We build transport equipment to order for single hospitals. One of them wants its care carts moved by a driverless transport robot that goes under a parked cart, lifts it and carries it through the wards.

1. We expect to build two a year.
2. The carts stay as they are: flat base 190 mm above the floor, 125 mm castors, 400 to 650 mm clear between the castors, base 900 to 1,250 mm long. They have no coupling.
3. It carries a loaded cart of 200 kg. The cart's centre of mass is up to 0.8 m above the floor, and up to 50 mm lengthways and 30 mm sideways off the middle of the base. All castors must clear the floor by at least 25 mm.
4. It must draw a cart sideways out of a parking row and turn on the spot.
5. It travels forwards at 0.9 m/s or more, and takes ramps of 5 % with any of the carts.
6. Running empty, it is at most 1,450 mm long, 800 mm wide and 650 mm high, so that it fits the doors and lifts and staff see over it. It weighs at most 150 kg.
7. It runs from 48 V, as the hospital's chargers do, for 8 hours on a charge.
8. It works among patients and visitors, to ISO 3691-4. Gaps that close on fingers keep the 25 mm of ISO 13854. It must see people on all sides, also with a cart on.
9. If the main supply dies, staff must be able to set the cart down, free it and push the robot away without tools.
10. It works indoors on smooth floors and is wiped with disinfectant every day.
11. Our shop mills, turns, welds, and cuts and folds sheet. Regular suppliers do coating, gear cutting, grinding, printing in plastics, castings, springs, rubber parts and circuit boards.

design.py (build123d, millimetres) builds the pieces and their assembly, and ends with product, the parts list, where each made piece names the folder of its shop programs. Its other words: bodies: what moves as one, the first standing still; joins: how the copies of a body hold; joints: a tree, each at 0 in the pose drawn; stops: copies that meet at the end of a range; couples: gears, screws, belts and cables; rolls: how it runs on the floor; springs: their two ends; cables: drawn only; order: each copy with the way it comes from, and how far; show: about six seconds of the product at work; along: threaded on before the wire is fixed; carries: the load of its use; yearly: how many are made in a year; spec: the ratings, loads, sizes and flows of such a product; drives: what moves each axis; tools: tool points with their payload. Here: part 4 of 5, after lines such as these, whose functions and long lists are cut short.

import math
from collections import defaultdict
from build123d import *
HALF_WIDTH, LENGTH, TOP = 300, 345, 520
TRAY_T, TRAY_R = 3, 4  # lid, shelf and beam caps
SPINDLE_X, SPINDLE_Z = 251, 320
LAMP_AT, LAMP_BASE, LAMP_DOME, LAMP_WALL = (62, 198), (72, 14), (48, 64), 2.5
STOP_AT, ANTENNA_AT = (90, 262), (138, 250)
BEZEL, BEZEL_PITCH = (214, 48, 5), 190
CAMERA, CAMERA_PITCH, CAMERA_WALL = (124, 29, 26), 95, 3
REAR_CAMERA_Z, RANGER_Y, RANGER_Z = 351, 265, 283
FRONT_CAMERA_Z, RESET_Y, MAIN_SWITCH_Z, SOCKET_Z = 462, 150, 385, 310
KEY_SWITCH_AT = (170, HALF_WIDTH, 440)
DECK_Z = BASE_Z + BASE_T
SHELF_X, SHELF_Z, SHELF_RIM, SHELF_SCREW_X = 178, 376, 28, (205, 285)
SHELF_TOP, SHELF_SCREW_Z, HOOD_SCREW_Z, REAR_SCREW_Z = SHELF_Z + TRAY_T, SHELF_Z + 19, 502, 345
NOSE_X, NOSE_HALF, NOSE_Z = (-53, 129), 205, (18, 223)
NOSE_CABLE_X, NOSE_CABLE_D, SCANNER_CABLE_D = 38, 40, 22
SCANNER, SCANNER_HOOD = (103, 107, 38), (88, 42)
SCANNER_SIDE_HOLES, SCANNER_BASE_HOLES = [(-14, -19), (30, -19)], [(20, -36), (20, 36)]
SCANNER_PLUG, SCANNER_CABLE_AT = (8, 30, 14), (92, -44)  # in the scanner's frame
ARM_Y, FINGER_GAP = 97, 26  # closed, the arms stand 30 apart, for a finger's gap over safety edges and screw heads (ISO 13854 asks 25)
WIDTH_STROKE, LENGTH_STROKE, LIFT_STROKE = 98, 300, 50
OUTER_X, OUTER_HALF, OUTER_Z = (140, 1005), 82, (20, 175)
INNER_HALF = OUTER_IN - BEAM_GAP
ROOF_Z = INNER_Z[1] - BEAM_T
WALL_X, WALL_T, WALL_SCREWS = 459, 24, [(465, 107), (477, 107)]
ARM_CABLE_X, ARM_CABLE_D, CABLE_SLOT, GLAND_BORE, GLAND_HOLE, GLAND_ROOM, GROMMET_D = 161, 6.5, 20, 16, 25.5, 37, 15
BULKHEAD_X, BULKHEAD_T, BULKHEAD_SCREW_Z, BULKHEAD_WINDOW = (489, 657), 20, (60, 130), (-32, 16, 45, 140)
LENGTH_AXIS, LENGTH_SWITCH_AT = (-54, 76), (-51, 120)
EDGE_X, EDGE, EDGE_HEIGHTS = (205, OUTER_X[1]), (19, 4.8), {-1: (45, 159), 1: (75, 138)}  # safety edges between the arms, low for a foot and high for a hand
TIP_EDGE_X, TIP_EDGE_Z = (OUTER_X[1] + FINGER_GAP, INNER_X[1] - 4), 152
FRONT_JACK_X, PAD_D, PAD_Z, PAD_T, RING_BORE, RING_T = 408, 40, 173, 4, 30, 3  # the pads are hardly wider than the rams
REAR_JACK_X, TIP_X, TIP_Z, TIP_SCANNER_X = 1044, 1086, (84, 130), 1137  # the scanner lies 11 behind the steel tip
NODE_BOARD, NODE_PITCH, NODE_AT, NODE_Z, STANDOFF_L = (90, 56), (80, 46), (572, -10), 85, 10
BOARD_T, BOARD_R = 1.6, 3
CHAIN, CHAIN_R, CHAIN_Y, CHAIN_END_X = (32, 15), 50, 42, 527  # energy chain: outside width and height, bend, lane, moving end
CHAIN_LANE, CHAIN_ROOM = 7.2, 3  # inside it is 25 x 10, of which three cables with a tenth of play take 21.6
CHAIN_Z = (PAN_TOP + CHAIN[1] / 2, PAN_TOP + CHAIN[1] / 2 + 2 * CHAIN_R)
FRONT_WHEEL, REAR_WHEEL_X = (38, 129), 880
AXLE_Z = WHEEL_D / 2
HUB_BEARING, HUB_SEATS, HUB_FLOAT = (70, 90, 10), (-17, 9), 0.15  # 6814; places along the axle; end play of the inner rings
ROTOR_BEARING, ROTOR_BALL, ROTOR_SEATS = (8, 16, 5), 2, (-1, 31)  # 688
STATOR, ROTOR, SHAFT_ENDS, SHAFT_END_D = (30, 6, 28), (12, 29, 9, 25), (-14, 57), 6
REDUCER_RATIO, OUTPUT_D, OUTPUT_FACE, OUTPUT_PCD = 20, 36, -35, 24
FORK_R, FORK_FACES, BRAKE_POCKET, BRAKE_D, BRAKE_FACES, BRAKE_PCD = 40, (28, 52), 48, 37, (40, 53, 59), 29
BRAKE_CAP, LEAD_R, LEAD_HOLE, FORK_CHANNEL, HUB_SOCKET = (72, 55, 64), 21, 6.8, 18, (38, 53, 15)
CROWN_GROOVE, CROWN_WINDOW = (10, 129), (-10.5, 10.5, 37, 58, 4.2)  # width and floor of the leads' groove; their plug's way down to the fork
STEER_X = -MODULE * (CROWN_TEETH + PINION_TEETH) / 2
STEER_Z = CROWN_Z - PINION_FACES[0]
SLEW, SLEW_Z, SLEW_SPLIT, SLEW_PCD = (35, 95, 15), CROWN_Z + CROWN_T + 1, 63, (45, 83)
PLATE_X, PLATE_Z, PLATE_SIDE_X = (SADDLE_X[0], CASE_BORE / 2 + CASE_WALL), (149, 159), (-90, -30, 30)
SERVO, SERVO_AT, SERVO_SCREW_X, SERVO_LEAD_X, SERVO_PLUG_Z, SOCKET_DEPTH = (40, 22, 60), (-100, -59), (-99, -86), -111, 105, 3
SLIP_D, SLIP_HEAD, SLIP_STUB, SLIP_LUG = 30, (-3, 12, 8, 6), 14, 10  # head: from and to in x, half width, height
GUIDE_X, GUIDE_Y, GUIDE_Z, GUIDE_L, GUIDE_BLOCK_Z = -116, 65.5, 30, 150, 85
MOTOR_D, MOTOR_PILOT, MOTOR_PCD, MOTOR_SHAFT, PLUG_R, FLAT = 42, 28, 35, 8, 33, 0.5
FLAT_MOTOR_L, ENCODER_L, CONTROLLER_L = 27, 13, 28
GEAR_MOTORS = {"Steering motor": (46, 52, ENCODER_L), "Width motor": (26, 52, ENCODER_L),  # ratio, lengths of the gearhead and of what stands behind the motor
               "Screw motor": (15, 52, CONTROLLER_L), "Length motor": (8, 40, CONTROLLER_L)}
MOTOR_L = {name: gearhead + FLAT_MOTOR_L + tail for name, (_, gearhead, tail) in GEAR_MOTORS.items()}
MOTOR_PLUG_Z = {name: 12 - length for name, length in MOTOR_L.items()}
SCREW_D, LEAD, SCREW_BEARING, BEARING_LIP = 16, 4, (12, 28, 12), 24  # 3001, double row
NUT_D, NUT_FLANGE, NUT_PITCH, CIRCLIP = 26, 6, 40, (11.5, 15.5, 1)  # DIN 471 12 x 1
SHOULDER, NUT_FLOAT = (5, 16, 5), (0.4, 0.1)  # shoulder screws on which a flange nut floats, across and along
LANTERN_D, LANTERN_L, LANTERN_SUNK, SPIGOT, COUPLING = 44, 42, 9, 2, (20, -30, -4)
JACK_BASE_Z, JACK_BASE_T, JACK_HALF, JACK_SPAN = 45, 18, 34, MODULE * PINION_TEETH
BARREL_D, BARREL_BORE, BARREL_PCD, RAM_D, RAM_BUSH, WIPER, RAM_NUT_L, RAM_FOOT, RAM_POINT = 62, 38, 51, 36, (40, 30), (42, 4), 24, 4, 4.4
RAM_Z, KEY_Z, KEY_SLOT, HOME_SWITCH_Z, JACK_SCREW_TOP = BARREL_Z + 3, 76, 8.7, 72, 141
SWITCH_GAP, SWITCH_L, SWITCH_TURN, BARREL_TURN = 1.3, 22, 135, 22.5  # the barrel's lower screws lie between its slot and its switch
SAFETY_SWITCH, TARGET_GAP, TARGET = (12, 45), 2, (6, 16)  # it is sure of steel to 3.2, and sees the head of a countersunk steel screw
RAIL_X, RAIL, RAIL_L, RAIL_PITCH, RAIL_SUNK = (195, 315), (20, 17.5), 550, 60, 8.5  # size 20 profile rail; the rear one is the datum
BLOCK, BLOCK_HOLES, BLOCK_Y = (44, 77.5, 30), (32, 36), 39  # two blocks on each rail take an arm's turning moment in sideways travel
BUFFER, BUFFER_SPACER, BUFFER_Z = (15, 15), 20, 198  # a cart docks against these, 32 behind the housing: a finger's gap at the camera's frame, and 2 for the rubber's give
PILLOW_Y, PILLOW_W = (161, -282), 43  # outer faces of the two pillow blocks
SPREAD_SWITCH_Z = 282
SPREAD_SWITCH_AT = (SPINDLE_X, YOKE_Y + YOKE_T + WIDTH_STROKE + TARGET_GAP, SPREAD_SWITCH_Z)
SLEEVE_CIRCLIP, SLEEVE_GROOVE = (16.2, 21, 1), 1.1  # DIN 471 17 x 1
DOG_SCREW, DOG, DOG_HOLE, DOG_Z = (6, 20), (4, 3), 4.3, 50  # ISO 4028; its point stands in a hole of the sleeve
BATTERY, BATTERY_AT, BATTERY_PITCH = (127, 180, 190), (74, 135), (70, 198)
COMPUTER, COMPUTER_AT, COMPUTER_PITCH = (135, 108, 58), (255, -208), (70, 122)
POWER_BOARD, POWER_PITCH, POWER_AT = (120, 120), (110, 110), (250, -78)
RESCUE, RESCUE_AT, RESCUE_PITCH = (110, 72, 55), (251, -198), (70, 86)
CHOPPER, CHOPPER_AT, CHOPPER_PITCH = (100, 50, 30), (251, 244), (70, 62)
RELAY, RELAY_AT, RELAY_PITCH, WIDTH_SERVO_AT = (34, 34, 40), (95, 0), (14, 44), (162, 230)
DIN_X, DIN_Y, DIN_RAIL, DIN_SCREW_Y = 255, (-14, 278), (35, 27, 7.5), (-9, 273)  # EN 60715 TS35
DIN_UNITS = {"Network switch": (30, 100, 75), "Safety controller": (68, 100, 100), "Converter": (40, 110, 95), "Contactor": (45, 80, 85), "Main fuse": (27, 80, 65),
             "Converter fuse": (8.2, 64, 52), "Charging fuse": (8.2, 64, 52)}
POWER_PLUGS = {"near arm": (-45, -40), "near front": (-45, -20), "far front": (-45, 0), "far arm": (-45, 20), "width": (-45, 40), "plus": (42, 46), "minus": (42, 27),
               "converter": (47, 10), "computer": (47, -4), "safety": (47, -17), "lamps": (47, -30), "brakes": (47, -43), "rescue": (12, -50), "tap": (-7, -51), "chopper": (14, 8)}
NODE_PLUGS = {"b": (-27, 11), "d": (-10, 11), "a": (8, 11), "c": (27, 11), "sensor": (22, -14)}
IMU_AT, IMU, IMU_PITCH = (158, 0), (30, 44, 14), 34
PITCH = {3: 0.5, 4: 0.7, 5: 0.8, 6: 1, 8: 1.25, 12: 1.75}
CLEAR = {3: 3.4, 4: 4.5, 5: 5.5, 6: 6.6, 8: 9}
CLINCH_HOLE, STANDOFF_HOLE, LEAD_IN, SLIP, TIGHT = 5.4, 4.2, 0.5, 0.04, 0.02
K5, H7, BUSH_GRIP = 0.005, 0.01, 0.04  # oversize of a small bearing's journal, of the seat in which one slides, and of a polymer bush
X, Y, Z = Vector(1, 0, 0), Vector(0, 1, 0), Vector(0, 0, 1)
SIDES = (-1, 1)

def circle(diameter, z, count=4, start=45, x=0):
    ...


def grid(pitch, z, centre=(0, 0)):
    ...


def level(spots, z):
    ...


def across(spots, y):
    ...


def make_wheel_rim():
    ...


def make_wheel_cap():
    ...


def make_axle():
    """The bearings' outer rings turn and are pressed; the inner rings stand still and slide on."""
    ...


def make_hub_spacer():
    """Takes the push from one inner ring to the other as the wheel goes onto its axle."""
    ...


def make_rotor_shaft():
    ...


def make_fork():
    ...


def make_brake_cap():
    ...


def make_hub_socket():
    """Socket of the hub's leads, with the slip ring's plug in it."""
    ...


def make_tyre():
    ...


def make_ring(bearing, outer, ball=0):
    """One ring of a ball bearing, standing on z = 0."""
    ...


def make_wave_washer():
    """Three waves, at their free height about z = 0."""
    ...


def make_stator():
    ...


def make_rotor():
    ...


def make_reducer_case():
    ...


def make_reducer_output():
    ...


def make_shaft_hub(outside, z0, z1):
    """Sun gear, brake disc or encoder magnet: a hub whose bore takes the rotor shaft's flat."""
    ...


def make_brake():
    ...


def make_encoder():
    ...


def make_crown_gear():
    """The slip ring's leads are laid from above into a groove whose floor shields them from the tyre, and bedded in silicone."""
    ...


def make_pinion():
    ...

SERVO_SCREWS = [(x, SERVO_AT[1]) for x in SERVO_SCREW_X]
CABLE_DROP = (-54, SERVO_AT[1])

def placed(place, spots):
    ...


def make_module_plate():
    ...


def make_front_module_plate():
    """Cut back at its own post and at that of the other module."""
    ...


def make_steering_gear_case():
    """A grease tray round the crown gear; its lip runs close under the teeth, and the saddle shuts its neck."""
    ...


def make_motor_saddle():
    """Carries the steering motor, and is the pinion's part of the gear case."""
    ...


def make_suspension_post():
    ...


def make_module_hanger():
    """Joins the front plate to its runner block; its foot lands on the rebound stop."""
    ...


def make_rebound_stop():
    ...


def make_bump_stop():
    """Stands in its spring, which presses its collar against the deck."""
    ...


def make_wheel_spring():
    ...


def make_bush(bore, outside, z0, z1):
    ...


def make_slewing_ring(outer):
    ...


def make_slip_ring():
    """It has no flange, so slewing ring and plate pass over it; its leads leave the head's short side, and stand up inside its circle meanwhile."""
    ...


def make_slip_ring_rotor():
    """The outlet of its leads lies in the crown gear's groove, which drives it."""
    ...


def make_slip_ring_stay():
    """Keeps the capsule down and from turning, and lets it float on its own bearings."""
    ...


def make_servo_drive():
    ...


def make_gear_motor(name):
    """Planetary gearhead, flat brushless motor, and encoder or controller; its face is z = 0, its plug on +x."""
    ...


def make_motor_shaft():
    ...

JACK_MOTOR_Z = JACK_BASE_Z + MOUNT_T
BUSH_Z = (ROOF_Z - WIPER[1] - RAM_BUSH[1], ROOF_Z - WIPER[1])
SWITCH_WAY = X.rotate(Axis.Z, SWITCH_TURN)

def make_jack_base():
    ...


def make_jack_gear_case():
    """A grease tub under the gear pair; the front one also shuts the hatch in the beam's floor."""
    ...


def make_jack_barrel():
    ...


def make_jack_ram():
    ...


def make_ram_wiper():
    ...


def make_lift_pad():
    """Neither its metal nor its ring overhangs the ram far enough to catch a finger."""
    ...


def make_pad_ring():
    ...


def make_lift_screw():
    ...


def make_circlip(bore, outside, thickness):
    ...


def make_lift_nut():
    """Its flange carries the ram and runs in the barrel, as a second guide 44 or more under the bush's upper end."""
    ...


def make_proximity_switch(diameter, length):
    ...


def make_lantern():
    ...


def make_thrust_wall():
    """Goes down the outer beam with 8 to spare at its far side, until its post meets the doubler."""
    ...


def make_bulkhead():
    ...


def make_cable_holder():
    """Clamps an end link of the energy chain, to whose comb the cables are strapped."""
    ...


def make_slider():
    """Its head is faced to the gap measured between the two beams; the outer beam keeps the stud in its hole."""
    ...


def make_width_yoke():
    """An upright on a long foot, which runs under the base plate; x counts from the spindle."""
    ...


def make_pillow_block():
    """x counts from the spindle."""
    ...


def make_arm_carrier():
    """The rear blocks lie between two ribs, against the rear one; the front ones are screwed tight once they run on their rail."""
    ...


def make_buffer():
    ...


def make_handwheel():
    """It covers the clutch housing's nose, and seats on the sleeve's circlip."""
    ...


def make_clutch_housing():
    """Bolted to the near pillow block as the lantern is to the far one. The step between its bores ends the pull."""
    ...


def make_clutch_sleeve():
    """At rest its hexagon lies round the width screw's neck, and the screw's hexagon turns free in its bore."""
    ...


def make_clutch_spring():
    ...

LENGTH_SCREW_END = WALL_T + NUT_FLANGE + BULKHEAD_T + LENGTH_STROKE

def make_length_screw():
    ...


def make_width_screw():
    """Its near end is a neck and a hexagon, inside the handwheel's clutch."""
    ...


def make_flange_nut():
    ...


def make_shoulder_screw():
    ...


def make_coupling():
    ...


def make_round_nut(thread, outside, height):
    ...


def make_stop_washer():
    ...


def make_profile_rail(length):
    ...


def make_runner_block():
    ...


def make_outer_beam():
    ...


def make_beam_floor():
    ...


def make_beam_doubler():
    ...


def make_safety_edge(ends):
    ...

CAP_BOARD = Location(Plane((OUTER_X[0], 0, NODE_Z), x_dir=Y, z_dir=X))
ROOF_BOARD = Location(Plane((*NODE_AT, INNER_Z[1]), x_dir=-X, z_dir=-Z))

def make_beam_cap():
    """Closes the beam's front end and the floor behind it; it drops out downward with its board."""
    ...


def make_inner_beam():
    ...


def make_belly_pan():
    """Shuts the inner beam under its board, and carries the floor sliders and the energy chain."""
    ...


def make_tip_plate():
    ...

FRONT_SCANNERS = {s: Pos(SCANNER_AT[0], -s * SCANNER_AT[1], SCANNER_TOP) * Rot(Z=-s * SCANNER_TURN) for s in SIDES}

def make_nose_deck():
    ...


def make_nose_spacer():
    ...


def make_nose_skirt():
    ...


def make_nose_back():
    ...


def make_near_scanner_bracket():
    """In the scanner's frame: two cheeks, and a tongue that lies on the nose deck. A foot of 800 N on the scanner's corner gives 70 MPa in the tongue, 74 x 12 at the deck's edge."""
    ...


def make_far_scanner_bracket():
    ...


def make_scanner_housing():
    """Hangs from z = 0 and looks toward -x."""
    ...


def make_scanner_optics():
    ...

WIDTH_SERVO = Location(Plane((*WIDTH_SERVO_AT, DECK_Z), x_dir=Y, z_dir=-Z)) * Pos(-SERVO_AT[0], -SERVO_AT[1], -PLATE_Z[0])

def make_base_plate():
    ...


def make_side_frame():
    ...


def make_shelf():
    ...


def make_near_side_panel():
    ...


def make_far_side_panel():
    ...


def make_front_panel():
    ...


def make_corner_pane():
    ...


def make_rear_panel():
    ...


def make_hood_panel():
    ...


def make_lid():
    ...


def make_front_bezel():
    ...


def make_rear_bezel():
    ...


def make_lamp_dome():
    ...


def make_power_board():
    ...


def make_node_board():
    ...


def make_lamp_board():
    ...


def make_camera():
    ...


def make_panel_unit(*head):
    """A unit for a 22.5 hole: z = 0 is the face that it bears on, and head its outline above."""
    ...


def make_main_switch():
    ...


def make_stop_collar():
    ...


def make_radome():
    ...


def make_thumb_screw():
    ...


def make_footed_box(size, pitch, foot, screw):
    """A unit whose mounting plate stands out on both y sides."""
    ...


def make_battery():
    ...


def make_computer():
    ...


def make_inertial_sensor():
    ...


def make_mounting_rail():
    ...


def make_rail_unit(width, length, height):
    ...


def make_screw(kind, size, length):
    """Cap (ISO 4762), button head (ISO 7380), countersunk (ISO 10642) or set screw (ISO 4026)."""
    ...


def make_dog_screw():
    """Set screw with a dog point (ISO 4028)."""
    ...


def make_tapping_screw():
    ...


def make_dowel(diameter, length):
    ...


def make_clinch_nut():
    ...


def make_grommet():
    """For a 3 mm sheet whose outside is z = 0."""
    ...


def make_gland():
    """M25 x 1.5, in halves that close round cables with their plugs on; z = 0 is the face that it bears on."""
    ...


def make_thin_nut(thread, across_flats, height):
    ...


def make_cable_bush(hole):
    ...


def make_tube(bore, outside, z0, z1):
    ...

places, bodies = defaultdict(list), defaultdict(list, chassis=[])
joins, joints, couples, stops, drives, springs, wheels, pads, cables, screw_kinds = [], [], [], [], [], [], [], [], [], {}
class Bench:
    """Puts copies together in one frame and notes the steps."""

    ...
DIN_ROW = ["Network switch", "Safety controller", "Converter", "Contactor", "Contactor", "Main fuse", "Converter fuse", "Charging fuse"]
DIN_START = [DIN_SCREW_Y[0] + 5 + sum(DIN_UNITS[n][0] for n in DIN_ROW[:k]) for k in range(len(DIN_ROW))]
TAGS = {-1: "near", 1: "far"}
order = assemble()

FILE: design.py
# Cables
# 48 V, 40 A: two batteries in series, main fuse, main switch, two contactors in series, power board. The frame carries no current.
# 48 V branches, all fused on the power board: two arms and two front modules (15 A for a peak of 14 A, on two contacts and two 0.75 mm2 cores a pole), width drive (5 A),
# brake chopper (20 A). The chopper lies on the drives' side of the contactors and holds the bus to 57 V, over the full battery's 56 and under the drives' 58:
# it takes 1200 W, and a laden stop from 1 m/s returns 170 J, 1120 W at first.
# 24 V, 7.5 A (120 W drawn): converter behind the main switch and its own fuse, then fuses on the power board; feeds computer, network switch,
# safety controller, scanners, sensors, lamps, contactor coils and the drives' logic. The node boards in the arms have only self-resetting fuses.
# 5 V: cameras and inertial sensor by USB from the computer; each encoder from its drive.
# Brakes, 24 V 1 A: own fuse, a make contact of each contactor in series, then a core of their own to each coil. No drive and no program can hold them open.
# Stop: buttons and scanners go in two channels to the safety controller. It lets the drives brake for 0.3 s, then drops both pairs of
# safe torque off (the width drive's own, and that of all others) and both contactors, and so the brakes. A reset button only resets.
# Safety edges are not in that chain: the outer beams' have inputs of their own, each tip's a safe input of the rear lift motor. A touch stops the closing
# arms within 50 ms (1 mm, of the edge's 2 of give); contactors stay in, and the width drive, held to its safe direction, opens them by 50.
# If it goes on closing, its own safe torque off drops. A pressed edge bars closing only, never opening or a reset.
# Each arm has three chain cables of 6.5 (power; 24 V, brake, two STO and CAN; Ethernet). A front module has one hybrid cable, a gear motor or scanner its own.
# Wheel: servo drive, slip ring, hub socket; three 0.75 mm2 phases, and brake and encoder in a second cable. Steering and width motor: a servo drive.
# Lift and length motor: own controller, with the home or length switch on a safe input. Spread switch: input of the safety controller.
# All four scanners are on the network switch: scans go to the computer, and safe signals to and from the safety controller. This chooses their fields (travel,
# docking, lowering, laden with the castors cut out) from wheel speed, steering angle, width, length and lift, which all drives send by CANopen Safety; each switch proves its encoder.
# The robot counts as laden unless all four home switches and all four lift encoders say "down", and an arm as drawn in only if its switch and encoder both say so.
# The arms close only when drawn in. Ramps: 5 % with the arms out, 8 % drawn in.
# Charging, 56 V (4 V a cell, 1270 Wh) 15 A at most: main fuse, charging fuse (20 A, on 2.5 mm2), charging relay, socket. Only the charger's pilot closes the relay, so the open socket is dead;
# the relay's second contact tells the safety controller, which bars travel.
# Rescue: a 24 V battery of its own, and a key switch, which springs back from "lower". "Lower" (8 A, on two contacts and two 0.75 mm2 cores a pole) feeds the 24 V rail (5 A) through two diodes side by side,
# and the contactors' input (3 A) through two diodes in series, a fuse of 5 A and the converter's fuse, which guards that lead from the main battery. It sets the cart down
# and straightens the wheels. "Push" feeds the brakes alone, through a fuse of 2 A of its own, with all else dead, and its second pole keeps safe torque off.

OVER_PLATE = (PLATE_Z[1] + ROOF_Z) / 2
LIFT_PLUG_Z = JACK_MOTOR_Z - MOTOR_PLUG_Z["Screw motor"]
LIFT_INPUT_Z = LIFT_PLUG_Z - 13
SERVO_ENDS = [(SERVO_AT[0] + s * (SERVO[0] / 2 - SOCKET_DEPTH), SERVO_AT[1], SERVO_PLUG_Z) for s in SIDES]
SERVO_SIDE = (STEER_X, SERVO_AT[1] + SERVO[1] / 2 - SOCKET_DEPTH, SERVO_PLUG_Z)
ARM_LEADS = {"orange": (-1, (-2, -3.3)), "grey": (0, (-2, 3.3)), "green": (1, (3.7, 0))}  # power, control, Ethernet: lane in the chain, place in the glands


def wire_module(fixed, fork):
    groove, (low, high, _), channel = CROWN_GROOVE[1] + 3.3, HUB_SOCKET, sum((BRAKE_FACES[0], FORK_FACES[1])) / 2
    for diameter, lane, colour in ((4.5, 2.2, "orange"), (3.5, -2.5, "grey")):
        x = SERVO_LEAD_X - lane
        fixed.cable(diameter, (x, SERVO_AT[1], PLATE_Z[0] - SOCKET_DEPTH), (x, SERVO_AT[1], OVER_PLATE), (x, lane, OVER_PLATE), (SLIP_HEAD[0], lane, OVER_PLATE), colour=colour)
        fork.cable(diameter, (lane, SLIP_LUG, groove), (lane, FORK_FACES[1] - 1, groove), (lane, FORK_FACES[1] - 1, AXLE_Z + high), colour=colour)
    fixed.cable(5, SERVO_SIDE, (STEER_X, 4 - PLUG_R, SERVO_PLUG_Z), (STEER_X, 4 - PLUG_R, STEER_Z + MOTOR_PLUG_Z["Steering motor"] + 6))
    for x in (-2, 0, 2):
        fork.cable(1.8, (x, channel, AXLE_Z + low), (x, channel, AXLE_Z + LEAD_R), (x, STATOR[2], AXLE_Z + LEAD_R), colour="orange")
    fork.cable(3.5, (6, channel, AXLE_Z + low), (6, channel, AXLE_Z + BRAKE_D / 2 - 1), colour="grey")


def wire_jack(bench):
    tail, bend = (SWITCH_WAY * (RAM_D / 2 + SWITCH_GAP + SWITCH_L + k) + Z * HOME_SWITCH_Z for k in (0, 10))
    socket = Vector(-JACK_SPAN, 0, LIFT_INPUT_Z)
    corner = Vector(bend.X - 3, bend.Y - 5, socket.Z)
    bench.cable(3, tail, bend, corner, socket + (corner - socket).normalized() * MOTOR_D / 2, colour="grey")


def node_plug(place, name, out=0, along=0):
    x, y = NODE_PLUGS[name]
    return tuple(placed(place, [(x, y + along, STANDOFF_L + BOARD_T + out)])[0])


def over_rear_module(y, lane):
    """From the second bulkhead's window up between the module plate and the roof."""
    x = BULKHEAD_X[1]
    return [(x - 20, y, 130), (x + 30, y, 130), (x + 60, y, OVER_PLATE), (x + 80, y, OVER_PLATE), (x + 125, lane, OVER_PLATE), (REAR_WHEEL_X + 80, lane, OVER_PLATE)]


def wire_arm(main, outer, inner, side, tag):
    (screw_y, screw_z), (low, high), loop = LENGTH_AXIS, CHAIN_Z, CHAIN_END_X + WALL_T + LENGTH_STROKE / 2 + 4
    front, rear, length_plug = FRONT_JACK_X - JACK_SPAN, REAR_JACK_X - JACK_SPAN, WALL_X - LANTERN_L + MOTOR_PLUG_Z["Length motor"]
    middle, scanner_x, scanner_z = side * (ARM_Y + WIDTH_STROKE / 2), TIP_SCANNER_X - (SCANNER[0] + SCANNER_PLUG[0]) / 2, ROOF_Z - SCANNER[2] / 2
    to_scanner = lambda lane, z: [(REAR_JACK_X, lane, z), (scanner_x, lane, z), (scanner_x, SCANNER_PLUG[1] / 2, z)]
    cables.append({"d": CHAIN[1] - 0.4, "finish": "black plastic", "through": [*outer.run(0, (WALL_X, CHAIN_Y, high), (loop, CHAIN_Y, high)), *inner.run(0, (loop, CHAIN_Y, low), (CHAIN_END_X, CHAIN_Y, low))]})
    for colour, (k, (dx, dy)) in ARM_LEADS.items():
        x, lane, shift = ARM_CABLE_X + dx, CHAIN_Y + k * CHAIN_LANE, math.copysign(4, dy)
        down, into_arm = [(x, middle + dy, 445 + dx), (x, middle + dy, SHELF_Z - 12)], [(x, dy, DECK_Z), (x, dy, 146 + dx)]
        into_chain, out_of_chain = [(280, lane, high), (loop, lane, high)], [(loop, lane, low), (CHAIN_END_X - 24, lane, low), (CHAIN_END_X - 24, lane, 85)]
        if colour == "green":
            start = terminal(0, -1, 14 + 4 * side)
            rest = inner.run(ARM_CABLE_D, *out_of_chain, (535, lane, 85), (585, 13, 85), *over_rear_module(10, 58), *to_scanner(58, scanner_z - 3.5))
            main.cable(ARM_CABLE_D, start, (*start[:2], 475), (*down[0][:2], 475), down[1], colour=colour, then=[*outer.run(ARM_CABLE_D, *into_arm, (215, 20, 150), *into_chain), *rest])
            continue
        entry, onward, inlet = node_plug(CAP_BOARD, "a", 60 - shift, shift), node_plug(CAP_BOARD, "c", 0, shift), node_plug(ROOF_BOARD, "c", 0, shift)
        start = power_plug(f"{tag} arm", dy=dy)
        main.cable(ARM_CABLE_D, start, (*start[:2], 445 + dx), *[(188 + shift, 0, 445 + dx)] * (side > 0), *down, colour=colour,
                   then=outer.run(ARM_CABLE_D, *into_arm, (*entry[:2], 146 + dx), entry, node_plug(CAP_BOARD, "a", 0, shift)))
        outer.cable(ARM_CABLE_D, onward, (225, *onward[1:]), *into_chain, colour=colour, then=inner.run(ARM_CABLE_D, *out_of_chain, (*inlet[:2], 85), inlet))
    start, wall, (lower, upper) = terminal(1, -1, 56 + 2 * side), -side * (OUTER_HALF + EDGE[1] / 2), EDGE_HEIGHTS[side]
    x, gap = ARM_CABLE_X - 6.2, (NOSE_X[1] + OUTER_X[0]) / 2
    main.cable(3, start, (*start[:2], 458), (x, middle, 458), (x, middle, SHELF_Z - 12), colour="yellow",
               then=outer.run(3, (x, 0, DECK_Z), (x, 0, 228), (gap, 0, 205), (gap, 0, lower - 4), (gap, wall, lower - 4), (EDGE_X[0], wall, lower - 4)))
    outer.cable(3, (EDGE_X[0], wall, lower + 4), (EDGE_X[0] - 10, wall, lower + 4), (EDGE_X[0] - 10, wall, upper), (EDGE_X[0], wall, upper), colour="yellow")
    x, wall, z = TIP_X + 14, -side * (INNER_HALF + EDGE[1] / 2), TIP_Z[1] - 9
    inner.cable(3, (x, wall, TIP_EDGE_Z - EDGE[0] / 2), (x, wall, z), (x, -side * 58, z), (REAR_JACK_X, -side * 58, z), (rear - 8, -side * 45, LIFT_INPUT_Z), (rear - 8, -side * (MOTOR_D / 2 - 1.5), LIFT_INPUT_Z), colour="yellow")
    (y, z), x = LENGTH_SWITCH_AT, length_plug + 11
    outer.cable(3.5, (BULKHEAD_X[0] - TARGET_GAP - SAFETY_SWITCH[1], y, z), (x, y, z), (x, y, screw_z + MOTOR_D / 2), colour="yellow")
    outer.cable(6, node_plug(CAP_BOARD, "d"), node_plug(CAP_BOARD, "d", 80), (front - 65, 0, LIFT_PLUG_Z), (front - PLUG_R, 0, LIFT_PLUG_Z))
    outer.cable(6, node_plug(CAP_BOARD, "b"), node_plug(CAP_BOARD, "b", 80), (length_plug - 45, screw_y, 135), (length_plug, screw_y, 135), (length_plug, screw_y, screw_z + PLUG_R))
    start, servo = node_plug(ROOF_BOARD, "a"), placed(Pos(REAR_WHEEL_X, 0, 0), SERVO_ENDS)[0]
    inner.cable(8, start, (*start[:2], servo.Z), (620, -18, servo.Z), (688, -18, servo.Z), (728, servo.Y, servo.Z), servo)
    start = node_plug(ROOF_BOARD, "b")
    inner.cable(6, start, (*start[:2], 130), *over_rear_module(2, 51.5), (rear, 51.5, LIFT_PLUG_Z), (rear, PLUG_R, LIFT_PLUG_Z))
    start = node_plug(ROOF_BOARD, "sensor")
    inner.cable(5, start, (*start[:2], 124), (600, start[1], 124), *over_rear_module(-6, 45.5), (REAR_JACK_X - 30, 45.5, OVER_PLATE), *to_scanner(45.5, scanner_z + 3.5), colour="yellow")
    wire_jack(outer.within(Pos(FRONT_JACK_X, 0, 0)))
    wire_jack(inner.within(Pos(REAR_JACK_X, 0, 0)))


def power_plug(name, z=SHELF_Z + STANDOFF_L + BOARD_T, dx=0, dy=0):
    return POWER_AT[0] + POWER_PLUGS[name][0] + dx, POWER_AT[1] + POWER_PLUGS[name][1] + dy, z


def terminal(unit, side, along):
    """A terminal on the front (-1) or rear (1) shoulder of a unit on the mounting rail."""
    _, length, height = DIN_UNITS[DIN_ROW[unit]]
    return DIN_X + side * (length / 2 - 7), DIN_START[unit] + along, SHELF_TOP + 0.7 * height


def arch(bench, diameter, start, end, height, *via, colour="black"):
    """A cable that rises from one terminal and comes down on another."""
    bench.cable(diameter, start, (*start[:2], height), *[(*p, height) for p in via], (*end[:2], height), end, colour=colour)


def wire_supply(main):
    poles = [(BATTERY_AT[0] + BATTERY[0] / 2 - 18, s * BATTERY_AT[1] + t * 45, DECK_Z + BATTERY[2] + 10) for s in SIDES for t in SIDES]
    relay = lambda dx, y: (RELAY_AT[0] + dx, y, DECK_Z + RELAY[2])
    back, minus = 42, poles[0]
    arch(main, 6, poles[1], poles[2], 472, colour="red")
    arch(main, 6, poles[3], terminal(5, -1, 6), 472, colour="red")
    arch(main, 6, minus, power_plug("minus"), 480)
    for unit, along, y in ((5, 16, 5), (4, 30, -5)):
        start = terminal(unit, 1 if unit == 5 else -1, along)
        main.cable(6, start, (*start[:2], 497 + y), (170, 140 + 2 * y, 497 + y), (95 + 2 * y, y, 497 + y), (95 + 2 * y, y, MAIN_SWITCH_Z), (back, y, MAIN_SWITCH_Z), colour="red")
    arch(main, 6, terminal(4, 1, 35), terminal(3, 1, 36), 462, colour="red")
    arch(main, 6, terminal(3, 1, 10), power_plug("plus"), 500, colour="red")
    arch(main, 3, terminal(4, -1, 18), terminal(6, -1, 4), 460, colour="red")
    arch(main, 3, terminal(6, 1, 4), terminal(2, 1, 32), 474, colour="red")
    arch(main, 3, terminal(2, -1, 30), minus, 476)
    arch(main, 4, terminal(2, 1, 20), power_plug("converter"), 490)
    # Charging
    arch(main, 3, terminal(5, 1, 2), terminal(7, 1, 4), 455, colour="red")
    arch(main, 3, terminal(7, -1, 4), relay(12, 13), 510, (180, 120), colour="red")
    arch(main, 3, terminal(1, -1, 50), relay(12, -13), 504, colour="grey")
    for y, colour in ((5, "red"), (0, "grey")):  # plus and pilot
        main.cable(3, relay(-10, y), (*relay(-10, y)[:2], SOCKET_Z), (back, y, SOCKET_Z), colour=colour)
    main.cable(3, minus, (*minus[:2], 464), (96, -14, 464), (96, -14, SOCKET_Z), (75, -5, SOCKET_Z), (back, -5, SOCKET_Z))
    # Brakes, through both contactors
    arch(main, 2.5, power_plug("brakes", dx=-2), terminal(3, 1, 22), 508, colour="blue")
    arch(main, 2.5, terminal(3, 1, 28), terminal(4, 1, 10), 452, colour="blue")
    arch(main, 2.5, terminal(4, 1, 18), power_plug("brakes", dx=2), 512, colour="blue")
    # Brake chopper
    start = (CHOPPER_AT[0] - CHOPPER[0] / 2, CHOPPER_AT[1] + 17, DECK_Z + CHOPPER[2] / 2)
    main.cable(6, start, (146, *start[1:]), (146, start[1], 429), (193, 222, 429), (193, -30, 429), power_plug("chopper", 429), power_plug("chopper"), colour="red")
    # Rescue: minus and charge to the board, plus to the key switch, and from there "lower" and "push" to the board
    start, key = Vector(RESCUE_AT[0] - 40, RESCUE_AT[1], DECK_Z + RESCUE[2]), Vector(KEY_SWITCH_AT) - Y * back
    main.cable(4, start, (start.X, start.Y, 338), (148, -215, 338), (148, -215, 500), power_plug("rescue", 500), power_plug("rescue"))
    start, end = start - Y * 12, key - Z * 6
    main.cable(4, start, (start.X, start.Y, 330), (143, -222, 330), (143, -222, 511), (143, 200, 511), (end.X, 200, end.Z), end, colour="red")
    for diameter, dx, end in ((5, -4, power_plug("rescue", dx=-5)), (3, 4, terminal(1, -1, 52))):
        x = key.X + dx
        main.cable(diameter, key + X * dx, (x, key.Y - 24, key.Z), (x, key.Y - 24, 506), (*end[:2], 506), end, colour="grey")
    arch(main, 3, power_plug("tap"), terminal(6, 1, 7), 496, colour="red")


def wire_signals(main):
    computer = lambda k: (COMPUTER_AT[0] - 55 + 14 * k, COMPUTER_AT[1] + 48, SHELF_TOP + COMPUTER[2])
    arch(main, 4, power_plug("computer"), computer(7), 462)
    arch(main, 4, power_plug("safety"), terminal(1, 1, 12), 484)
    arch(main, 3, terminal(1, 1, 30), terminal(0, 1, 20), 468)
    arch(main, 4, terminal(1, 1, 46), terminal(0, 1, 8), 476, colour="green")
    arch(main, 4, terminal(0, -1, 4), computer(5), 470, colour="green")
    for unit in (3, 4):
        arch(main, 3, terminal(1, -1, 70 - 2 * unit), terminal(unit, -1, 6), 468 + 3 * unit, colour="grey")
    start, end = (SPINDLE_X, SPREAD_SWITCH_AT[1] + SAFETY_SWITCH[1], SPREAD_SWITCH_Z), terminal(1, -1, 36)
    main.cable(3.5, start, (SPINDLE_X, 202, start[2]), (145, 202, start[2]), (145, 202, 480), (*end[:2], 480), end, colour="yellow")
    back = BEZEL[2] - 1 - CAMERA[2]
    main.cable(4, (-back, 0, FRONT_CAMERA_Z), (65, 0, FRONT_CAMERA_Z), (150, -120, 490), (*computer(3)[:2], 490), computer(3))
    main.cable(4, (LENGTH + back, 0, REAR_CAMERA_Z), (290, 0, REAR_CAMERA_Z), (260, 0, 366), (172, -12, 366), (172, -12, 460), (*computer(4)[:2], 460), computer(4))
    arch(main, 3, (*IMU_AT, DECK_Z + IMU[2]), computer(2), 455, (160, -60))
    for side in SIDES:
        k = side + 1
        for spot, along, height in (((STOP_AT[0], side * STOP_AT[1], TOP - 34), 8 + 4 * k, 464), ((LAMP_AT[0], side * LAMP_AT[1], TOP + STANDOFF_L - TRAY_T), 0, 488)):
            end = terminal(1, -1, along) if along else power_plug("lamps", dx=2 * side)
            main.cable(3.5, spot, (*spot[:2], height), (150, side * 160, height), (180, end[1] + side * 30, height + 8), (*end[:2], height + 8), end, colour="yellow" if along else "grey")
        end = terminal(1, -1, 24 + 4 * k)
        main.cable(3, (42, side * RESET_Y, FRONT_CAMERA_Z), (90, side * RESET_Y, FRONT_CAMERA_Z), (170, end[1], 485), (*end[:2], 485), end, colour="grey")
        spot, end = (ANTENNA_AT[0], side * ANTENNA_AT[1], TOP - 42), computer(k / 2)
        main.cable(3, spot, (*spot[:2], 455), (182, side * 215, 455), *[(188, -125, 465)] * (side > 0), (*end[:2], 465), end)
        for shift, end, colour in ((-3, terminal(1, -1, 40 + 2 * k), "yellow"), (3, terminal(0, -1, 23 + 2 * k), "green")):
            u, v, z = (SCANNER[0] + SCANNER_PLUG[0]) / 2, -side * SCANNER_CABLE_AT[1], -SCANNER[2] / 2 + shift
            low = [tuple(p) for p in placed(FRONT_SCANNERS[side], [(u, side * SCANNER_PLUG[1] / 2, z), (u, v, z), (SCANNER_CABLE_AT[0] - shift, v, z)])]
            main.cable(5, *low, (*low[-1][:2], 478 + shift), (110, side * 130, 482 + shift), (170, end[1], 494 + shift), (*end[:2], 494 + shift), end, colour=colour)
        end = (COMPUTER_AT[0] - COMPUTER[0] / 2, COMPUTER_AT[1] + side * 10, SHELF_TOP + 25)
        main.cable(3.5, (LENGTH - 42, side * RANGER_Y, RANGER_Z), (290, side * RANGER_Y, RANGER_Z), (290, side * RANGER_Y, 358), (172, end[1], 358),
                   (172, end[1], end[2]), end, colour="grey")


def wire_drives(main):
    _, supply, lead = placed(WIDTH_SERVO, [*SERVO_ENDS, SERVO_SIDE])
    plug = Vector(SPINDLE_X - PLUG_R, PILLOW_Y[0] + LANTERN_L - MOTOR_PLUG_Z["Width motor"], SPINDLE_Z)
    main.cable(6, power_plug("width"), power_plug("width", 420), (185, 10, 420), (185, 230, 420), (supply.X, 272, 420), (supply.X, 272, supply.Z), supply)
    main.cable(5, lead, (195, lead.Y, lead.Z), (195, plug.Y, plug.Z), plug)
    for side, tag in TAGS.items():
        outer = main.aside(Pos(0, side * ARM_Y, 0), f"{tag} width")
        inner = outer.aside(body=f"{tag} length")
        wire_arm(main, outer, inner, side, tag)
        rear = inner.aside(Pos(REAR_WHEEL_X, 0, 0))
        wire_module(rear, rear.aside(body=f"{tag} rear steering"))
        front = main.aside(Pos(FRONT_WHEEL[0], side * FRONT_WHEEL[1], 0), f"{tag} front steering")
        module = front.aside(Rot(Z=side * 90), f"{tag} suspension")
        wire_module(module, front)
        hole, drop = Vector(NOSE_CABLE_X, 7 * side, 183), placed(module.frame, [(*CABLE_DROP, 183)])[0]
        main.cable(8, power_plug(f"{tag} front"), power_plug(f"{tag} front", 432), (150, 25 * side, 432), (66, 25 * side, 432), (66, 25 * side, 310), hole + Z * 82, hole,
                   hole + (drop - hole).normalized() * 26, then=module.run(8, (*CABLE_DROP, 158), (*CABLE_DROP, SERVO_PLUG_Z), SERVO_ENDS[1]))


for wire in (wire_supply, wire_signals, wire_drives):
    wire(Bench())


def copies(name, piece):
    return [place * piece for place in places[name]]


if __name__ == "__main__":
    assembly = Compound(children=[
        *copies("Base plate", make_base_plate()),  # Base plate
        *copies("Large cable bush", make_cable_bush(NOSE_CABLE_D)),  # Large cable bush
        *copies("Small cable bush", make_cable_bush(SCANNER_CABLE_D)),  # Small cable bush
        *copies("Profile rail", make_profile_rail(RAIL_L)),  # Profile rail
        *copies("Nose spacer", make_nose_spacer()),  # Nose spacer
        *copies("Nose deck", make_nose_deck()),  # Nose deck
        *copies("Axle", make_axle()),  # Axle
        *copies("Rotor bearing outer ring", make_ring(ROTOR_BEARING, True, ROTOR_BALL)),  # Rotor bearing outer ring
        *copies("Rotor bearing inner ring", make_ring(ROTOR_BEARING, False, ROTOR_BALL)),  # Rotor bearing inner ring
        *copies("Wheel motor stator", make_stator()),  # Wheel motor stator

        *copies("Rotor shaft", make_rotor_shaft()),  # Rotor shaft
        *copies("Wheel motor rotor", make_rotor()),  # Wheel motor rotor
        *copies("Wheel rim", make_wheel_rim()),  # Wheel rim
        *copies("Tyre", make_tyre()),  # Tyre
        *copies("Hub bearing outer ring", make_ring(HUB_BEARING, True)),  # Hub bearing outer ring
        *copies("Hub bearing inner ring", make_ring(HUB_BEARING, False)),  # Hub bearing inner ring
        *copies("Hub spacer", make_hub_spacer()),  # Hub spacer
        *copies("Reducer case", make_reducer_case()),  # Reducer case
        *copies("Reducer input", make_shaft_hub(14, -16, -4)),  # Reducer input
        *copies("Reducer output", make_reducer_output()),  # Reducer output
        *copies("Wheel cap", make_wheel_cap()),  # Wheel cap
        *copies("Fork", make_fork()),  # Fork
        *copies("Wave washer", make_wave_washer()),  # Wave washer
        *copies("Brake", make_brake()),  # Brake
        *copies("Brake disc", make_shaft_hub(16, 41, 51)),  # Brake disc
        *copies("Wheel encoder", make_encoder()),  # Wheel encoder
        *copies("Wheel encoder magnet", make_shaft_hub(12, 53.4, 57.4)),  # Wheel encoder magnet
        *copies("Brake cap", make_brake_cap()),  # Brake cap
        *copies("Hub socket", make_hub_socket()),  # Hub socket
        *copies("Dowel", make_dowel(4, 12)),  # Dowel
        *copies("Crown gear", make_crown_gear()),  # Crown gear
        *copies("Steering gear case", make_steering_gear_case()),  # Steering gear case
        *copies("Slewing ring inner", make_slewing_ring(False)),  # Slewing ring inner
        *copies("Slewing ring outer", make_slewing_ring(True)),  # Slewing ring outer
        *copies("Module plate", make_module_plate()),  # Module plate
        *copies("Front module plate", make_front_module_plate()),  # Front module plate
        *copies("Slip ring", make_slip_ring()),  # Slip ring
        *copies("Slip ring rotor", make_slip_ring_rotor()),  # Slip ring rotor
        *copies("Slip ring stay", make_slip_ring_stay()),  # Slip ring stay
        *copies("Motor saddle", make_motor_saddle()),  # Motor saddle
        *copies("Steering motor", make_gear_motor("Steering motor")),  # Steering motor
        *copies("Steering motor shaft", make_motor_shaft()),  # Steering motor shaft
        *copies("Pinion", make_pinion()),  # Pinion
        *copies("Servo drive", make_servo_drive()),  # Servo drive
        *copies("Suspension post", make_suspension_post()),  # Suspension post
        *copies("Suspension rail", make_profile_rail(GUIDE_L)),  # Suspension rail
        *copies("Module hanger", make_module_hanger()),  # Module hanger
        *copies("Rebound stop", make_rebound_stop()),  # Rebound stop
        *copies("Bump stop", make_bump_stop()),  # Bump stop
        *copies("Wheel spring", make_wheel_spring()),  # Wheel spring
        *copies("Nose skirt", make_nose_skirt()),  # Nose skirt
        *copies("Nose back", make_nose_back()),  # Nose back
        *copies("Near scanner bracket", make_near_scanner_bracket()),  # Near scanner bracket
        *copies("Scanner housing", make_scanner_housing()),  # Scanner housing
        *copies("Scanner optics", make_scanner_optics()),  # Scanner optics
        *copies("Far scanner bracket", make_far_scanner_bracket()),  # Far scanner bracket
        *copies("Outer beam", make_outer_beam()),  # Outer beam
        *copies("Beam doubler", make_beam_doubler()),  # Beam doubler
        *copies("Beam floor", make_beam_floor()),  # Beam floor
        *copies("Safety edge", make_safety_edge(EDGE_X)),  # Safety edge
        *copies("Tip safety edge", make_safety_edge(TIP_EDGE_X)),  # Tip safety edge
        *copies("Cable gland", make_gland()),  # Cable gland
        *copies("Gland nut", make_thin_nut(25, 30, 4)),  # Gland nut
        *copies("Jack base", make_jack_base()),  # Jack base
        *copies("Screw bearing outer ring", make_ring(SCREW_BEARING, True)),  # Screw bearing outer ring
        *copies("Screw bearing inner ring", make_ring(SCREW_BEARING, False)),  # Screw bearing inner ring
        *copies("Jack barrel", make_jack_barrel()),  # Jack barrel
        *copies("Ram bush", make_bush(RAM_D + SLIP, RAM_BUSH[0] + BUSH_GRIP, *BUSH_Z)),  # Ram bush
        *copies("Lift screw", make_lift_screw()),  # Lift screw
        *copies("Lift nut", make_lift_nut()),  # Lift nut
        *copies("Circlip", make_circlip(*CIRCLIP)),  # Circlip
        *copies("Jack ram", make_jack_ram()),  # Jack ram
        *copies("Ram wiper", make_ram_wiper()),  # Ram wiper
        *copies("Jack gear case", make_jack_gear_case()),  # Jack gear case
        *copies("Home switch", make_proximity_switch(8, SWITCH_L)),  # Home switch
        *copies("Switch nut", make_thin_nut(8, 13, 4)),  # Switch nut
        *copies("Screw motor", make_gear_motor("Screw motor")),  # Screw motor
        *copies("Screw motor shaft", make_motor_shaft()),  # Screw motor shaft
        *copies("Lift pad", make_lift_pad()),  # Lift pad
        *copies("Pad ring", make_pad_ring()),  # Pad ring
        *copies("Inner beam", make_inner_beam()),  # Inner beam
        *copies("Tip plate", make_tip_plate()),  # Tip plate
        *copies("Belly pan", make_belly_pan()),  # Belly pan
        *copies("Slider", make_slider()),  # Slider
        *copies("Standoff", make_tube(3, STANDOFF_HOLE, 0, STANDOFF_L)),  # Standoff
        *copies("Node board", make_node_board()),  # Node board
        *copies("Bulkhead", make_bulkhead()),  # Bulkhead
        *copies("Thrust wall", make_thrust_wall()),  # Thrust wall
        *copies("Length screw", make_length_screw()),  # Length screw
        *copies("Length nut", make_flange_nut()),  # Length nut
        *copies("Shoulder screw", make_shoulder_screw()),  # Shoulder screw
        *copies("Lock nut", make_round_nut(12, 22, 4)),  # Lock nut
        *copies("Coupling", make_coupling()),  # Coupling
        *copies("Lantern", make_lantern()),  # Lantern
        *copies("Length motor", make_gear_motor("Length motor")),  # Length motor
        *copies("Length motor shaft", make_motor_shaft()),  # Length motor shaft
        *copies("Cable holder", make_cable_holder()),  # Cable holder
        *copies("Stop washer", make_stop_washer()),  # Stop washer
        *copies("Beam cap", make_beam_cap()),  # Beam cap
        *copies("Clinch nut", make_clinch_nut()),  # Clinch nut
        *copies("Arm carrier", make_arm_carrier()),  # Arm carrier
        *copies("Large dowel", make_dowel(8, 20)),  # Large dowel
        *copies("Buffer spacer", make_tube(CLEAR[4], BUFFER[0], 0, BUFFER_SPACER)),  # Buffer spacer
        *copies("Docking buffer", make_buffer()),  # Docking buffer
        *copies("Runner block", make_runner_block()),  # Runner block
        *copies("Width nut", make_flange_nut()),  # Width nut
        *copies("Width screw", make_width_screw()),  # Width screw
        *copies("Width yoke", make_width_yoke()),  # Width yoke
        *copies("Pillow block", make_pillow_block()),  # Pillow block
        *copies("Clutch housing", make_clutch_housing()),  # Clutch housing
        *copies("Clutch spring", make_clutch_spring()),  # Clutch spring
        *copies("Clutch sleeve", make_clutch_sleeve()),  # Clutch sleeve
        *copies("Sleeve circlip", make_circlip(*SLEEVE_CIRCLIP)),  # Sleeve circlip
        *copies("Width motor", make_gear_motor("Width motor")),  # Width motor
        *copies("Width motor shaft", make_motor_shaft()),  # Width motor shaft
        *copies("Spread switch", make_proximity_switch(*SAFETY_SWITCH)),  # Spread switch
        *copies("Length switch", make_proximity_switch(*SAFETY_SWITCH)),  # Length switch
        *copies("Safety switch nut", make_thin_nut(SAFETY_SWITCH[0], 18, 6)),  # Safety switch nut
        *copies("Side frame", make_side_frame()),  # Side frame
        *copies("Battery", make_battery()),  # Battery
        *copies("Rescue battery", make_footed_box(RESCUE, RESCUE_PITCH, 3, 4)),  # Rescue battery
        *copies("Charging relay", make_footed_box(RELAY, RELAY_PITCH, 3, 4)),  # Charging relay
        *copies("Brake chopper", make_footed_box(CHOPPER, CHOPPER_PITCH, 3, 4)),  # Brake chopper
        *copies("Inertial sensor", make_inertial_sensor()),  # Inertial sensor
        *copies("Shelf", make_shelf()),  # Shelf
        *copies("Power board", make_power_board()),  # Power board
        *copies("Computer", make_computer()),  # Computer
        *copies("Mounting rail", make_mounting_rail()),  # Mounting rail
        *copies("Network switch", make_rail_unit(*DIN_UNITS["Network switch"])),  # Network switch
        *copies("Safety controller", make_rail_unit(*DIN_UNITS["Safety controller"])),  # Safety controller
        *copies("Converter", make_rail_unit(*DIN_UNITS["Converter"])),  # Converter
        *copies("Contactor", make_rail_unit(*DIN_UNITS["Contactor"])),  # Contactor
        *copies("Main fuse", make_rail_unit(*DIN_UNITS["Main fuse"])),  # Main fuse
        *copies("Converter fuse", make_rail_unit(*DIN_UNITS["Converter fuse"])),  # Converter fuse
        *copies("Charging fuse", make_rail_unit(*DIN_UNITS["Charging fuse"])),  # Charging fuse
        *copies("Front panel", make_front_panel()),  # Front panel
        *copies("Corner pane", make_corner_pane()),  # Corner pane
        *copies("Front bezel", make_front_bezel()),  # Front bezel
        *copies("Depth camera", make_camera()),  # Depth camera
        *copies("Reset button", make_panel_unit((30, 0), (30, 7, 1), (22, 7), (22, 10, 1), (0, 10))),  # Reset button
        *copies("Ring nut", make_round_nut(22, 30, 6)),  # Ring nut
        *copies("Main switch", make_main_switch()),  # Main switch
        *copies("Key switch", make_panel_unit((30, 0), (30, 7, 1), (20, 7), (20, 12, 1), (0, 12))),  # Key switch
        *copies("Charging socket", make_panel_unit((32, 0), (32, 10, 1), (18, 10), (18, -4), (0, -4))),  # Charging socket
        *copies("Rear panel", make_rear_panel()),  # Rear panel
        *copies("Rear bezel", make_rear_bezel()),  # Rear bezel
        *copies("Distance sensor", make_panel_unit((28, 0), (28, 3, 1), (0, 3))),  # Distance sensor
        *copies("Lid", make_lid()),  # Lid
        *copies("Grommet", make_grommet()),  # Grommet
        *copies("Lamp board", make_lamp_board()),  # Lamp board
        *copies("Lamp dome", make_lamp_dome()),  # Lamp dome
        *copies("Tapping screw", make_tapping_screw()),  # Tapping screw
        *copies("Stop collar", make_stop_collar()),  # Stop collar
        *copies("Stop button", make_panel_unit((26, 0), (26, 6), (20, 6), (20, 10), (32, 10), (32, 22, -5), (0, 22))),  # Stop button
        *copies("Antenna", make_panel_unit((28, 0), (28, 6, 1), (24, 6), (24, 34), (0, 34))),  # Antenna
        *copies("Antenna radome", make_radome()),  # Antenna radome
        *copies("Thumb screw", make_thumb_screw()),  # Thumb screw
        *copies("Hood panel", make_hood_panel()),  # Hood panel
        *copies("Near side panel", make_near_side_panel()),  # Near side panel
        *copies("Far side panel", make_far_side_panel()),  # Far side panel
        *copies("Handwheel", make_handwheel()),  # Handwheel
        *copies("Dog point screw", make_dog_screw()),  # Dog point screw
        *copies("Button screw M3x6", make_screw("Button", 3, 6)),  # Button screw M3x6
        *copies("Button screw M3x8", make_screw("Button", 3, 8)),  # Button screw M3x8
        *copies("Button screw M3x25", make_screw("Button", 3, 25)),  # Button screw M3x25
        *copies("Button screw M4x6", make_screw("Button", 4, 6)),  # Button screw M4x6
        *copies("Button screw M4x8", make_screw("Button", 4, 8)),  # Button screw M4x8
        *copies("Button screw M4x10", make_screw("Button", 4, 10)),  # Button screw M4x10
        *copies("Button screw M4x12", make_screw("Button", 4, 12)),  # Button screw M4x12
        *copies("Button screw M4x16", make_screw("Button", 4, 16)),  # Button screw M4x16
        *copies("Button screw M4x20", make_screw("Button", 4, 20)),  # Button screw M4x20
        *copies("Button screw M5x10", make_screw("Button", 5, 10)),  # Button screw M5x10
        *copies("Button screw M5x12", make_screw("Button", 5, 12)),  # Button screw M5x12
        *copies("Button screw M5x20", make_screw("Button", 5, 20)),  # Button screw M5x20
        *copies("Button screw M6x12", make_screw("Button", 6, 12)),  # Button screw M6x12
        *copies("Button screw M6x16", make_screw("Button", 6, 16)),  # Button screw M6x16
        *copies("Cap screw M4x12", make_screw("Cap", 4, 12)),  # Cap screw M4x12
        *copies("Cap screw M4x16", make_screw("Cap", 4, 16)),  # Cap screw M4x16
        *copies("Cap screw M4x25", make_screw("Cap", 4, 25)),  # Cap screw M4x25
        *copies("Cap screw M4x65", make_screw("Cap", 4, 65)),  # Cap screw M4x65
        *copies("Cap screw M5x6", make_screw("Cap", 5, 6)),  # Cap screw M5x6
        *copies("Cap screw M5x12", make_screw("Cap", 5, 12)),  # Cap screw M5x12
        *copies("Cap screw M5x16", make_screw("Cap", 5, 16)),  # Cap screw M5x16
        *copies("Cap screw M5x20", make_screw("Cap", 5, 20)),  # Cap screw M5x20
        *copies("Cap screw M5x25", make_screw("Cap", 5, 25)),  # Cap screw M5x25
        *copies("Cap screw M5x35", make_screw("Cap", 5, 35)),  # Cap screw M5x35
        *copies("Cap screw M6x12", make_screw("Cap", 6, 12)),  # Cap screw M6x12
        *copies("Cap screw M6x20", make_screw("Cap", 6, 20)),  # Cap screw M6x20
        *copies("Cap screw M6x25", make_screw("Cap", 6, 25)),  # Cap screw M6x25
        *copies("Cap screw M6x30", make_screw("Cap", 6, 30)),  # Cap screw M6x30
        *copies("Cap screw M8x40", make_screw("Cap", 8, 40)),  # Cap screw M8x40
        *copies("Countersunk screw M4x12", make_screw("Countersunk", 4, 12)),  # Countersunk screw M4x12
        *copies("Countersunk screw M5x16", make_screw("Countersunk", 5, 16)),  # Countersunk screw M5x16
        *copies("Countersunk screw M6x16", make_screw("Countersunk", 6, 16)),  # Countersunk screw M6x16
        *copies("Set screw M4x6", make_screw("Set", 4, 6)),  # Set screw M4x6
    ])

GREY, BRIGHT, BLACK = "#a4a7ad paint", "aluminium", "black plastic"
SHEET, PLATE, STEEL = "aluminium 5052-H32", "aluminium 6061-T6", "mild steel S235"
MADE = {
    (PLATE, BRIGHT): ["Wheel rim", "Hub spacer", "Wheel cap", "Fork", "Brake cap", "Module plate", "Front module plate", "Motor saddle", "Suspension post", "Module hanger",
                      "Jack base", "Jack barrel", "Lantern", "Thrust wall", "Bulkhead", "Width yoke", "Pillow block", "Clutch housing", "Lift pad", "Nose spacer", "Buffer spacer"],
    (PLATE, "#3a3c40 paint"): ["Base plate", "Side frame", "Arm carrier", "Nose deck"],
    ("aluminium 7075-T6", BRIGHT): ["Axle"],
    ("steel C45", "steel"): ["Rotor shaft"],
    ("steel C45", "blackened steel"): ["Crown gear", "Pinion"],
    ("stainless steel 303", "stainless steel"): ["Jack ram"],
    ("brass C360", "brass"): ["Clutch sleeve"],
    ("spring steel", "steel"): ["Wheel spring", "Clutch spring"],
    (STEEL, GREY): ["Outer beam", "Beam floor", "Beam doubler", "Inner beam", "Tip plate", "Rebound stop"],
    (SHEET, GREY): ["Beam cap", "Nose skirt", "Nose back", "Near side panel", "Far side panel", "Front panel", "Rear panel", "Hood panel", "Lid"],
    (PLATE, GREY): ["Near scanner bracket", "Far scanner bracket"],
    (SHEET, BRIGHT): ["Shelf", "Belly pan", "Slip ring stay"],
    ("acetal (POM)", "white plastic"): ["Slider", "Bump stop"],
    ("acetal (POM)", BLACK): ["Handwheel"],
    ("acrylic", "#c9cccf plastic"): ["Corner pane"],
    ("rubber NBR", "black rubber"): ["Pad ring"],
    ("PA12", "#dfe3e8 plastic"): ["Front bezel", "Rear bezel", "Cable holder"],
    ("PA12", BLACK): ["Steering gear case", "Jack gear case"],
    ("resin", "#35e8a4 plastic"): ["Lamp dome"],
    ("FR4", "green plastic"): ["Power board", "Node board", "Lamp board"],
}


def bought(name, finish, grams, *threads, material="steel"):
    return {"bought": name, "finish": finish, "grams": grams, "material": material, **({"threads": [t for row in threads for t in row]} if threads else {})}


def threads(spots, out, size, depth, male=False, pitch=None):
    return [{"male": male, "d": size, "pitch": pitch or PITCH[size], "from": list(Vector(p)), "to": list(Vector(p) - out * depth)} for p in spots]


def motor_pieces(name, grams):
    ratio, _, tail = GEAR_MOTORS[name]
    unit = (f"planetary gear motor 42 x {MOTOR_L[name]}, {ratio}:1, keyed shaft, flat brushless motor 48 V 70 W, 0.15 N m at 4500 rpm, with safety-rated multi-turn absolute encoder"
            + " and CANopen Safety controller with safe torque off, safe position and two safe inputs" * (tail == CONTROLLER_L))
    return {name: bought(unit, "#2b2d31 paint", grams, threads(circle(MOTOR_PCD, 0), Z, 4, 9)), name + " shaft": bought(unit, "steel", 17)}


def bearing_pieces(name, unit, grams=None):
    return {f"{name} {ring} ring": bought(unit, "steel", grams * share) if grams else {"bought": unit} for ring, share in (("inner", 0.4), ("outer", 0.6))}


def panel_piece(name, finish, grams):
    return bought(name, finish, grams, threads([(0, 0, 0)], Z, 22, 22, True, 1.5), material="plastic")


WHEEL_MOTOR = "frameless brushless motor 50 x 14, 48 V 200 W, 0.5 N m, 1.5 N m peak"
REDUCER = f"planetary reducer 50 mm, {REDUCER_RATIO}:1, flange output"
BRAKE, ENCODER = "spring-applied brake 24 V 6 W, 0.5 N m", "magnetic encoder 14 bit, 5 V"
SLEWING, SLIP_UNIT = "crossed roller bearing 35 x 95 x 15, sealed, inner ring counterbored, outer ring tapped", "capsule slip ring 30 mm without flange, side outlets, 3 ways of 15 A and 6 of 2 A"
LIFT_SET, LENGTH_SET = "lead screw Tr16x2 x 114 with key and flanged round bronze nut, machined to drawing", "lead screw Tr16x4 x 366 with bronze flange nut, machined to drawing"
WIDTH_SET = "lead screw Tr16x4 right and left x 477 with two bronze flange nuts, machined to drawing"
LASER_SCANNER, ANTENNA = "safety laser scanner 275 degrees, 24 V 4 W, with switched fields, scan data and safe signals by Ethernet", "WLAN stub antenna, panel mount"
JOURNAL_THREAD = threads([(0, 0, SPIGOT)], Z, 12, SPIGOT - COUPLING[2], True, 1)
NUT_THREADS = threads(circle(NUT_PITCH, 0, 2, 90), Z, 4, NUT_FLANGE)
STANDARD = {"Cap": "ISO4762", "Button": "ISO7380", "Countersunk": "ISO10642", "Set": "ISO4026"}
BOUGHT = {
    "Tyre": bought("polyurethane tyre band 125 x 40, bore 106", "#55585c rubber", 160, material="polyurethane"),
    "Wheel motor stator": bought(WHEEL_MOTOR, "copper", 110), "Wheel motor rotor": bought(WHEEL_MOTOR, "steel", 45),
    "Reducer case": bought(REDUCER, "steel", 260), "Reducer input": bought(REDUCER, "steel", 12),
    "Reducer output": bought(REDUCER, "steel", 120, threads(circle(OUTPUT_PCD, OUTPUT_FACE), -Z, 4, 10)),
    "Brake": bought(BRAKE, "blackened steel", 80), "Brake disc": bought(BRAKE, "steel", 12),
    "Wheel encoder": bought(ENCODER, BLACK, 9, material="plastic"), "Wheel encoder magnet": bought(ENCODER, "steel", 3),
    **bearing_pieces("Hub bearing", "ball bearing 6814-2RS, 70 x 90 x 10", 140), **bearing_pieces("Rotor bearing", "BEARING 688"),
    **bearing_pieces("Screw bearing", "double-row angular contact ball bearing 3001-2RS, 12 x 28 x 12", 32),
    "Slewing ring inner": bought(SLEWING, "steel", 220), "Slewing ring outer": bought(SLEWING, "steel", 400, threads(circle(SLEW_PCD[1], SLEW_Z), -Z, 5, SLEW[2])),
    "Slip ring": bought(SLIP_UNIT, BLACK, 45, material="plastic"), "Slip ring rotor": bought(SLIP_UNIT, BLACK, 15, material="plastic"),
    "Hub socket": bought("sealed keyed socket and plug, 3 ways of 15 A and 6 of 2 A", BLACK, 7, material="plastic"),
    "Servo drive": bought("two-axis servo drive 20 to 58 V 15 A peak, CANopen Safety, with safe speed, position and direction, and two-channel safe torque off", "#27508c paint", 100,
                          threads(level(SERVO_SCREWS, PLATE_Z[0]), Z, 4, 9), material="aluminium"),
    **motor_pieces("Steering motor", 640), **motor_pieces("Width motor", 640), **motor_pieces("Screw motor", 700), **motor_pieces("Length motor", 600),
    "Ram bush": bought("polymer plain bush 36 x 40 x 30", "#d9d2a8 plastic", 10, material="plastic"),
    "Ram wiper": bought("wiper ring 36 x 42 x 4", "black rubber", 1.5, material="rubber NBR"),
    "Shoulder screw": bought("shoulder screw 5 x 16, M4x5", "stainless steel", 5, threads([(0, 0, 0)], Z, 4, SHOULDER[2], True)),
    "Lift screw": bought(LIFT_SET, "steel", 125), "Lift nut": bought(LIFT_SET, "bronze", 88, material="bronze"),
    "Length screw": bought(LENGTH_SET, "steel", 440, JOURNAL_THREAD, threads([(0, 0, LENGTH_SCREW_END)], Z, 6, 14)), "Length nut": bought(LENGTH_SET, "bronze", 90, NUT_THREADS, material="bronze"),
    "Width screw": bought(WIDTH_SET, "steel", 580, JOURNAL_THREAD), "Width nut": bought(WIDTH_SET, "bronze", 90, NUT_THREADS, material="bronze"),
    "Lock nut": bought("slotted lock nut KM1, M12x1", "steel", 7, threads([(0, 0, 0)], -Z, 12, 4, pitch=1)),
    "Coupling": bought("rigid clamp coupling 8 x 8 with keyway, 20 x 26", BRIGHT, 20, material="aluminium"),
    "Stop washer": bought("washer ISO 7094 M6, 22 x 2", "zinc steel", 5),
    "Home switch": bought("inductive proximity switch M8x1 x 22, range 4 mm, 24 V", "stainless steel", 8, threads([(0, 0, 0)], -Z, 8, SWITCH_L, True, 1)),
    **{name: bought("inductive safety switch M12x1 x 45, range 4 mm on steel, 24 V, two outputs", "stainless steel", 25, threads([(0, 0, 0)], -Z, *SAFETY_SWITCH, True, 1))
       for name in ("Spread switch", "Length switch")},
    "Switch nut": {"bought": "ISO4035 M8x1"}, "Safety switch nut": {"bought": "ISO4035 M12x1"},
    "Wave washer": {**bought("wave washer for ball bearings 12 x 15.7 x 0.2, 1.5 high, 20 N at 1.0", "blackened steel", 0.13, material="spring steel"), "flexible": True},
    "Circlip": {**bought("circlip DIN 471 12 x 1", "blackened steel", 0.5, material="spring steel"), "flexible": True},
    "Sleeve circlip": {**bought("circlip DIN 471 17 x 1", "blackened steel", 0.8, material="spring steel"), "flexible": True},
    "Dog point screw": bought("set screw with dog point ISO 4028 M6x20", "blackened steel", 3, threads([(0, 0, 0)], Z, DOG_SCREW[0], DOG_SCREW[1] - DOG[1], True)),
    "Profile rail": bought(f"profile rail size 20 x {RAIL_L}", "steel", 1210), "Suspension rail": bought("profile rail size 20 x 150", "steel", 330),
    "Runner block": bought("ball runner block size 20, sealed", "steel", 300, threads(grid(BLOCK_HOLES, -BLOCK[2]), -Z, 5, 9)),
    "Scanner housing": bought(LASER_SCANNER, "#f2c12e paint", 480, threads(level(SCANNER_BASE_HOLES, 0), Z, 5, 9),
                              *[threads(across(SCANNER_SIDE_HOLES, s * SCANNER[1] / 2), Y * s, 5, 9) for s in SIDES], material="aluminium"),
    "Scanner optics": bought(LASER_SCANNER, BLACK, 190, material="plastic"),
    "Depth camera": bought("stereo depth camera 124 x 29 x 26, USB 5 V 3.5 W", "#3c4248 plastic", 115, threads(circle(CAMERA_PITCH, BEZEL[2] - 1 - CAMERA[2], 2, 0), -Z, 4, 7), material="aluminium"),
    "Battery": bought("lithium-ion battery 24 V 30 Ah for series use, with management board, protection and thermistor", "#23262b plastic", 6200, material="plastic"),
    "Rescue battery": bought("lithium iron phosphate battery 24 V 2.5 Ah with charger, protection, thermistor and fuse", "#23262b plastic", 620, material="plastic"),
    "Charging relay": bought("DC relay 60 V 20 A, coil 24 V, with second contact", BLACK, 90, material="plastic"),
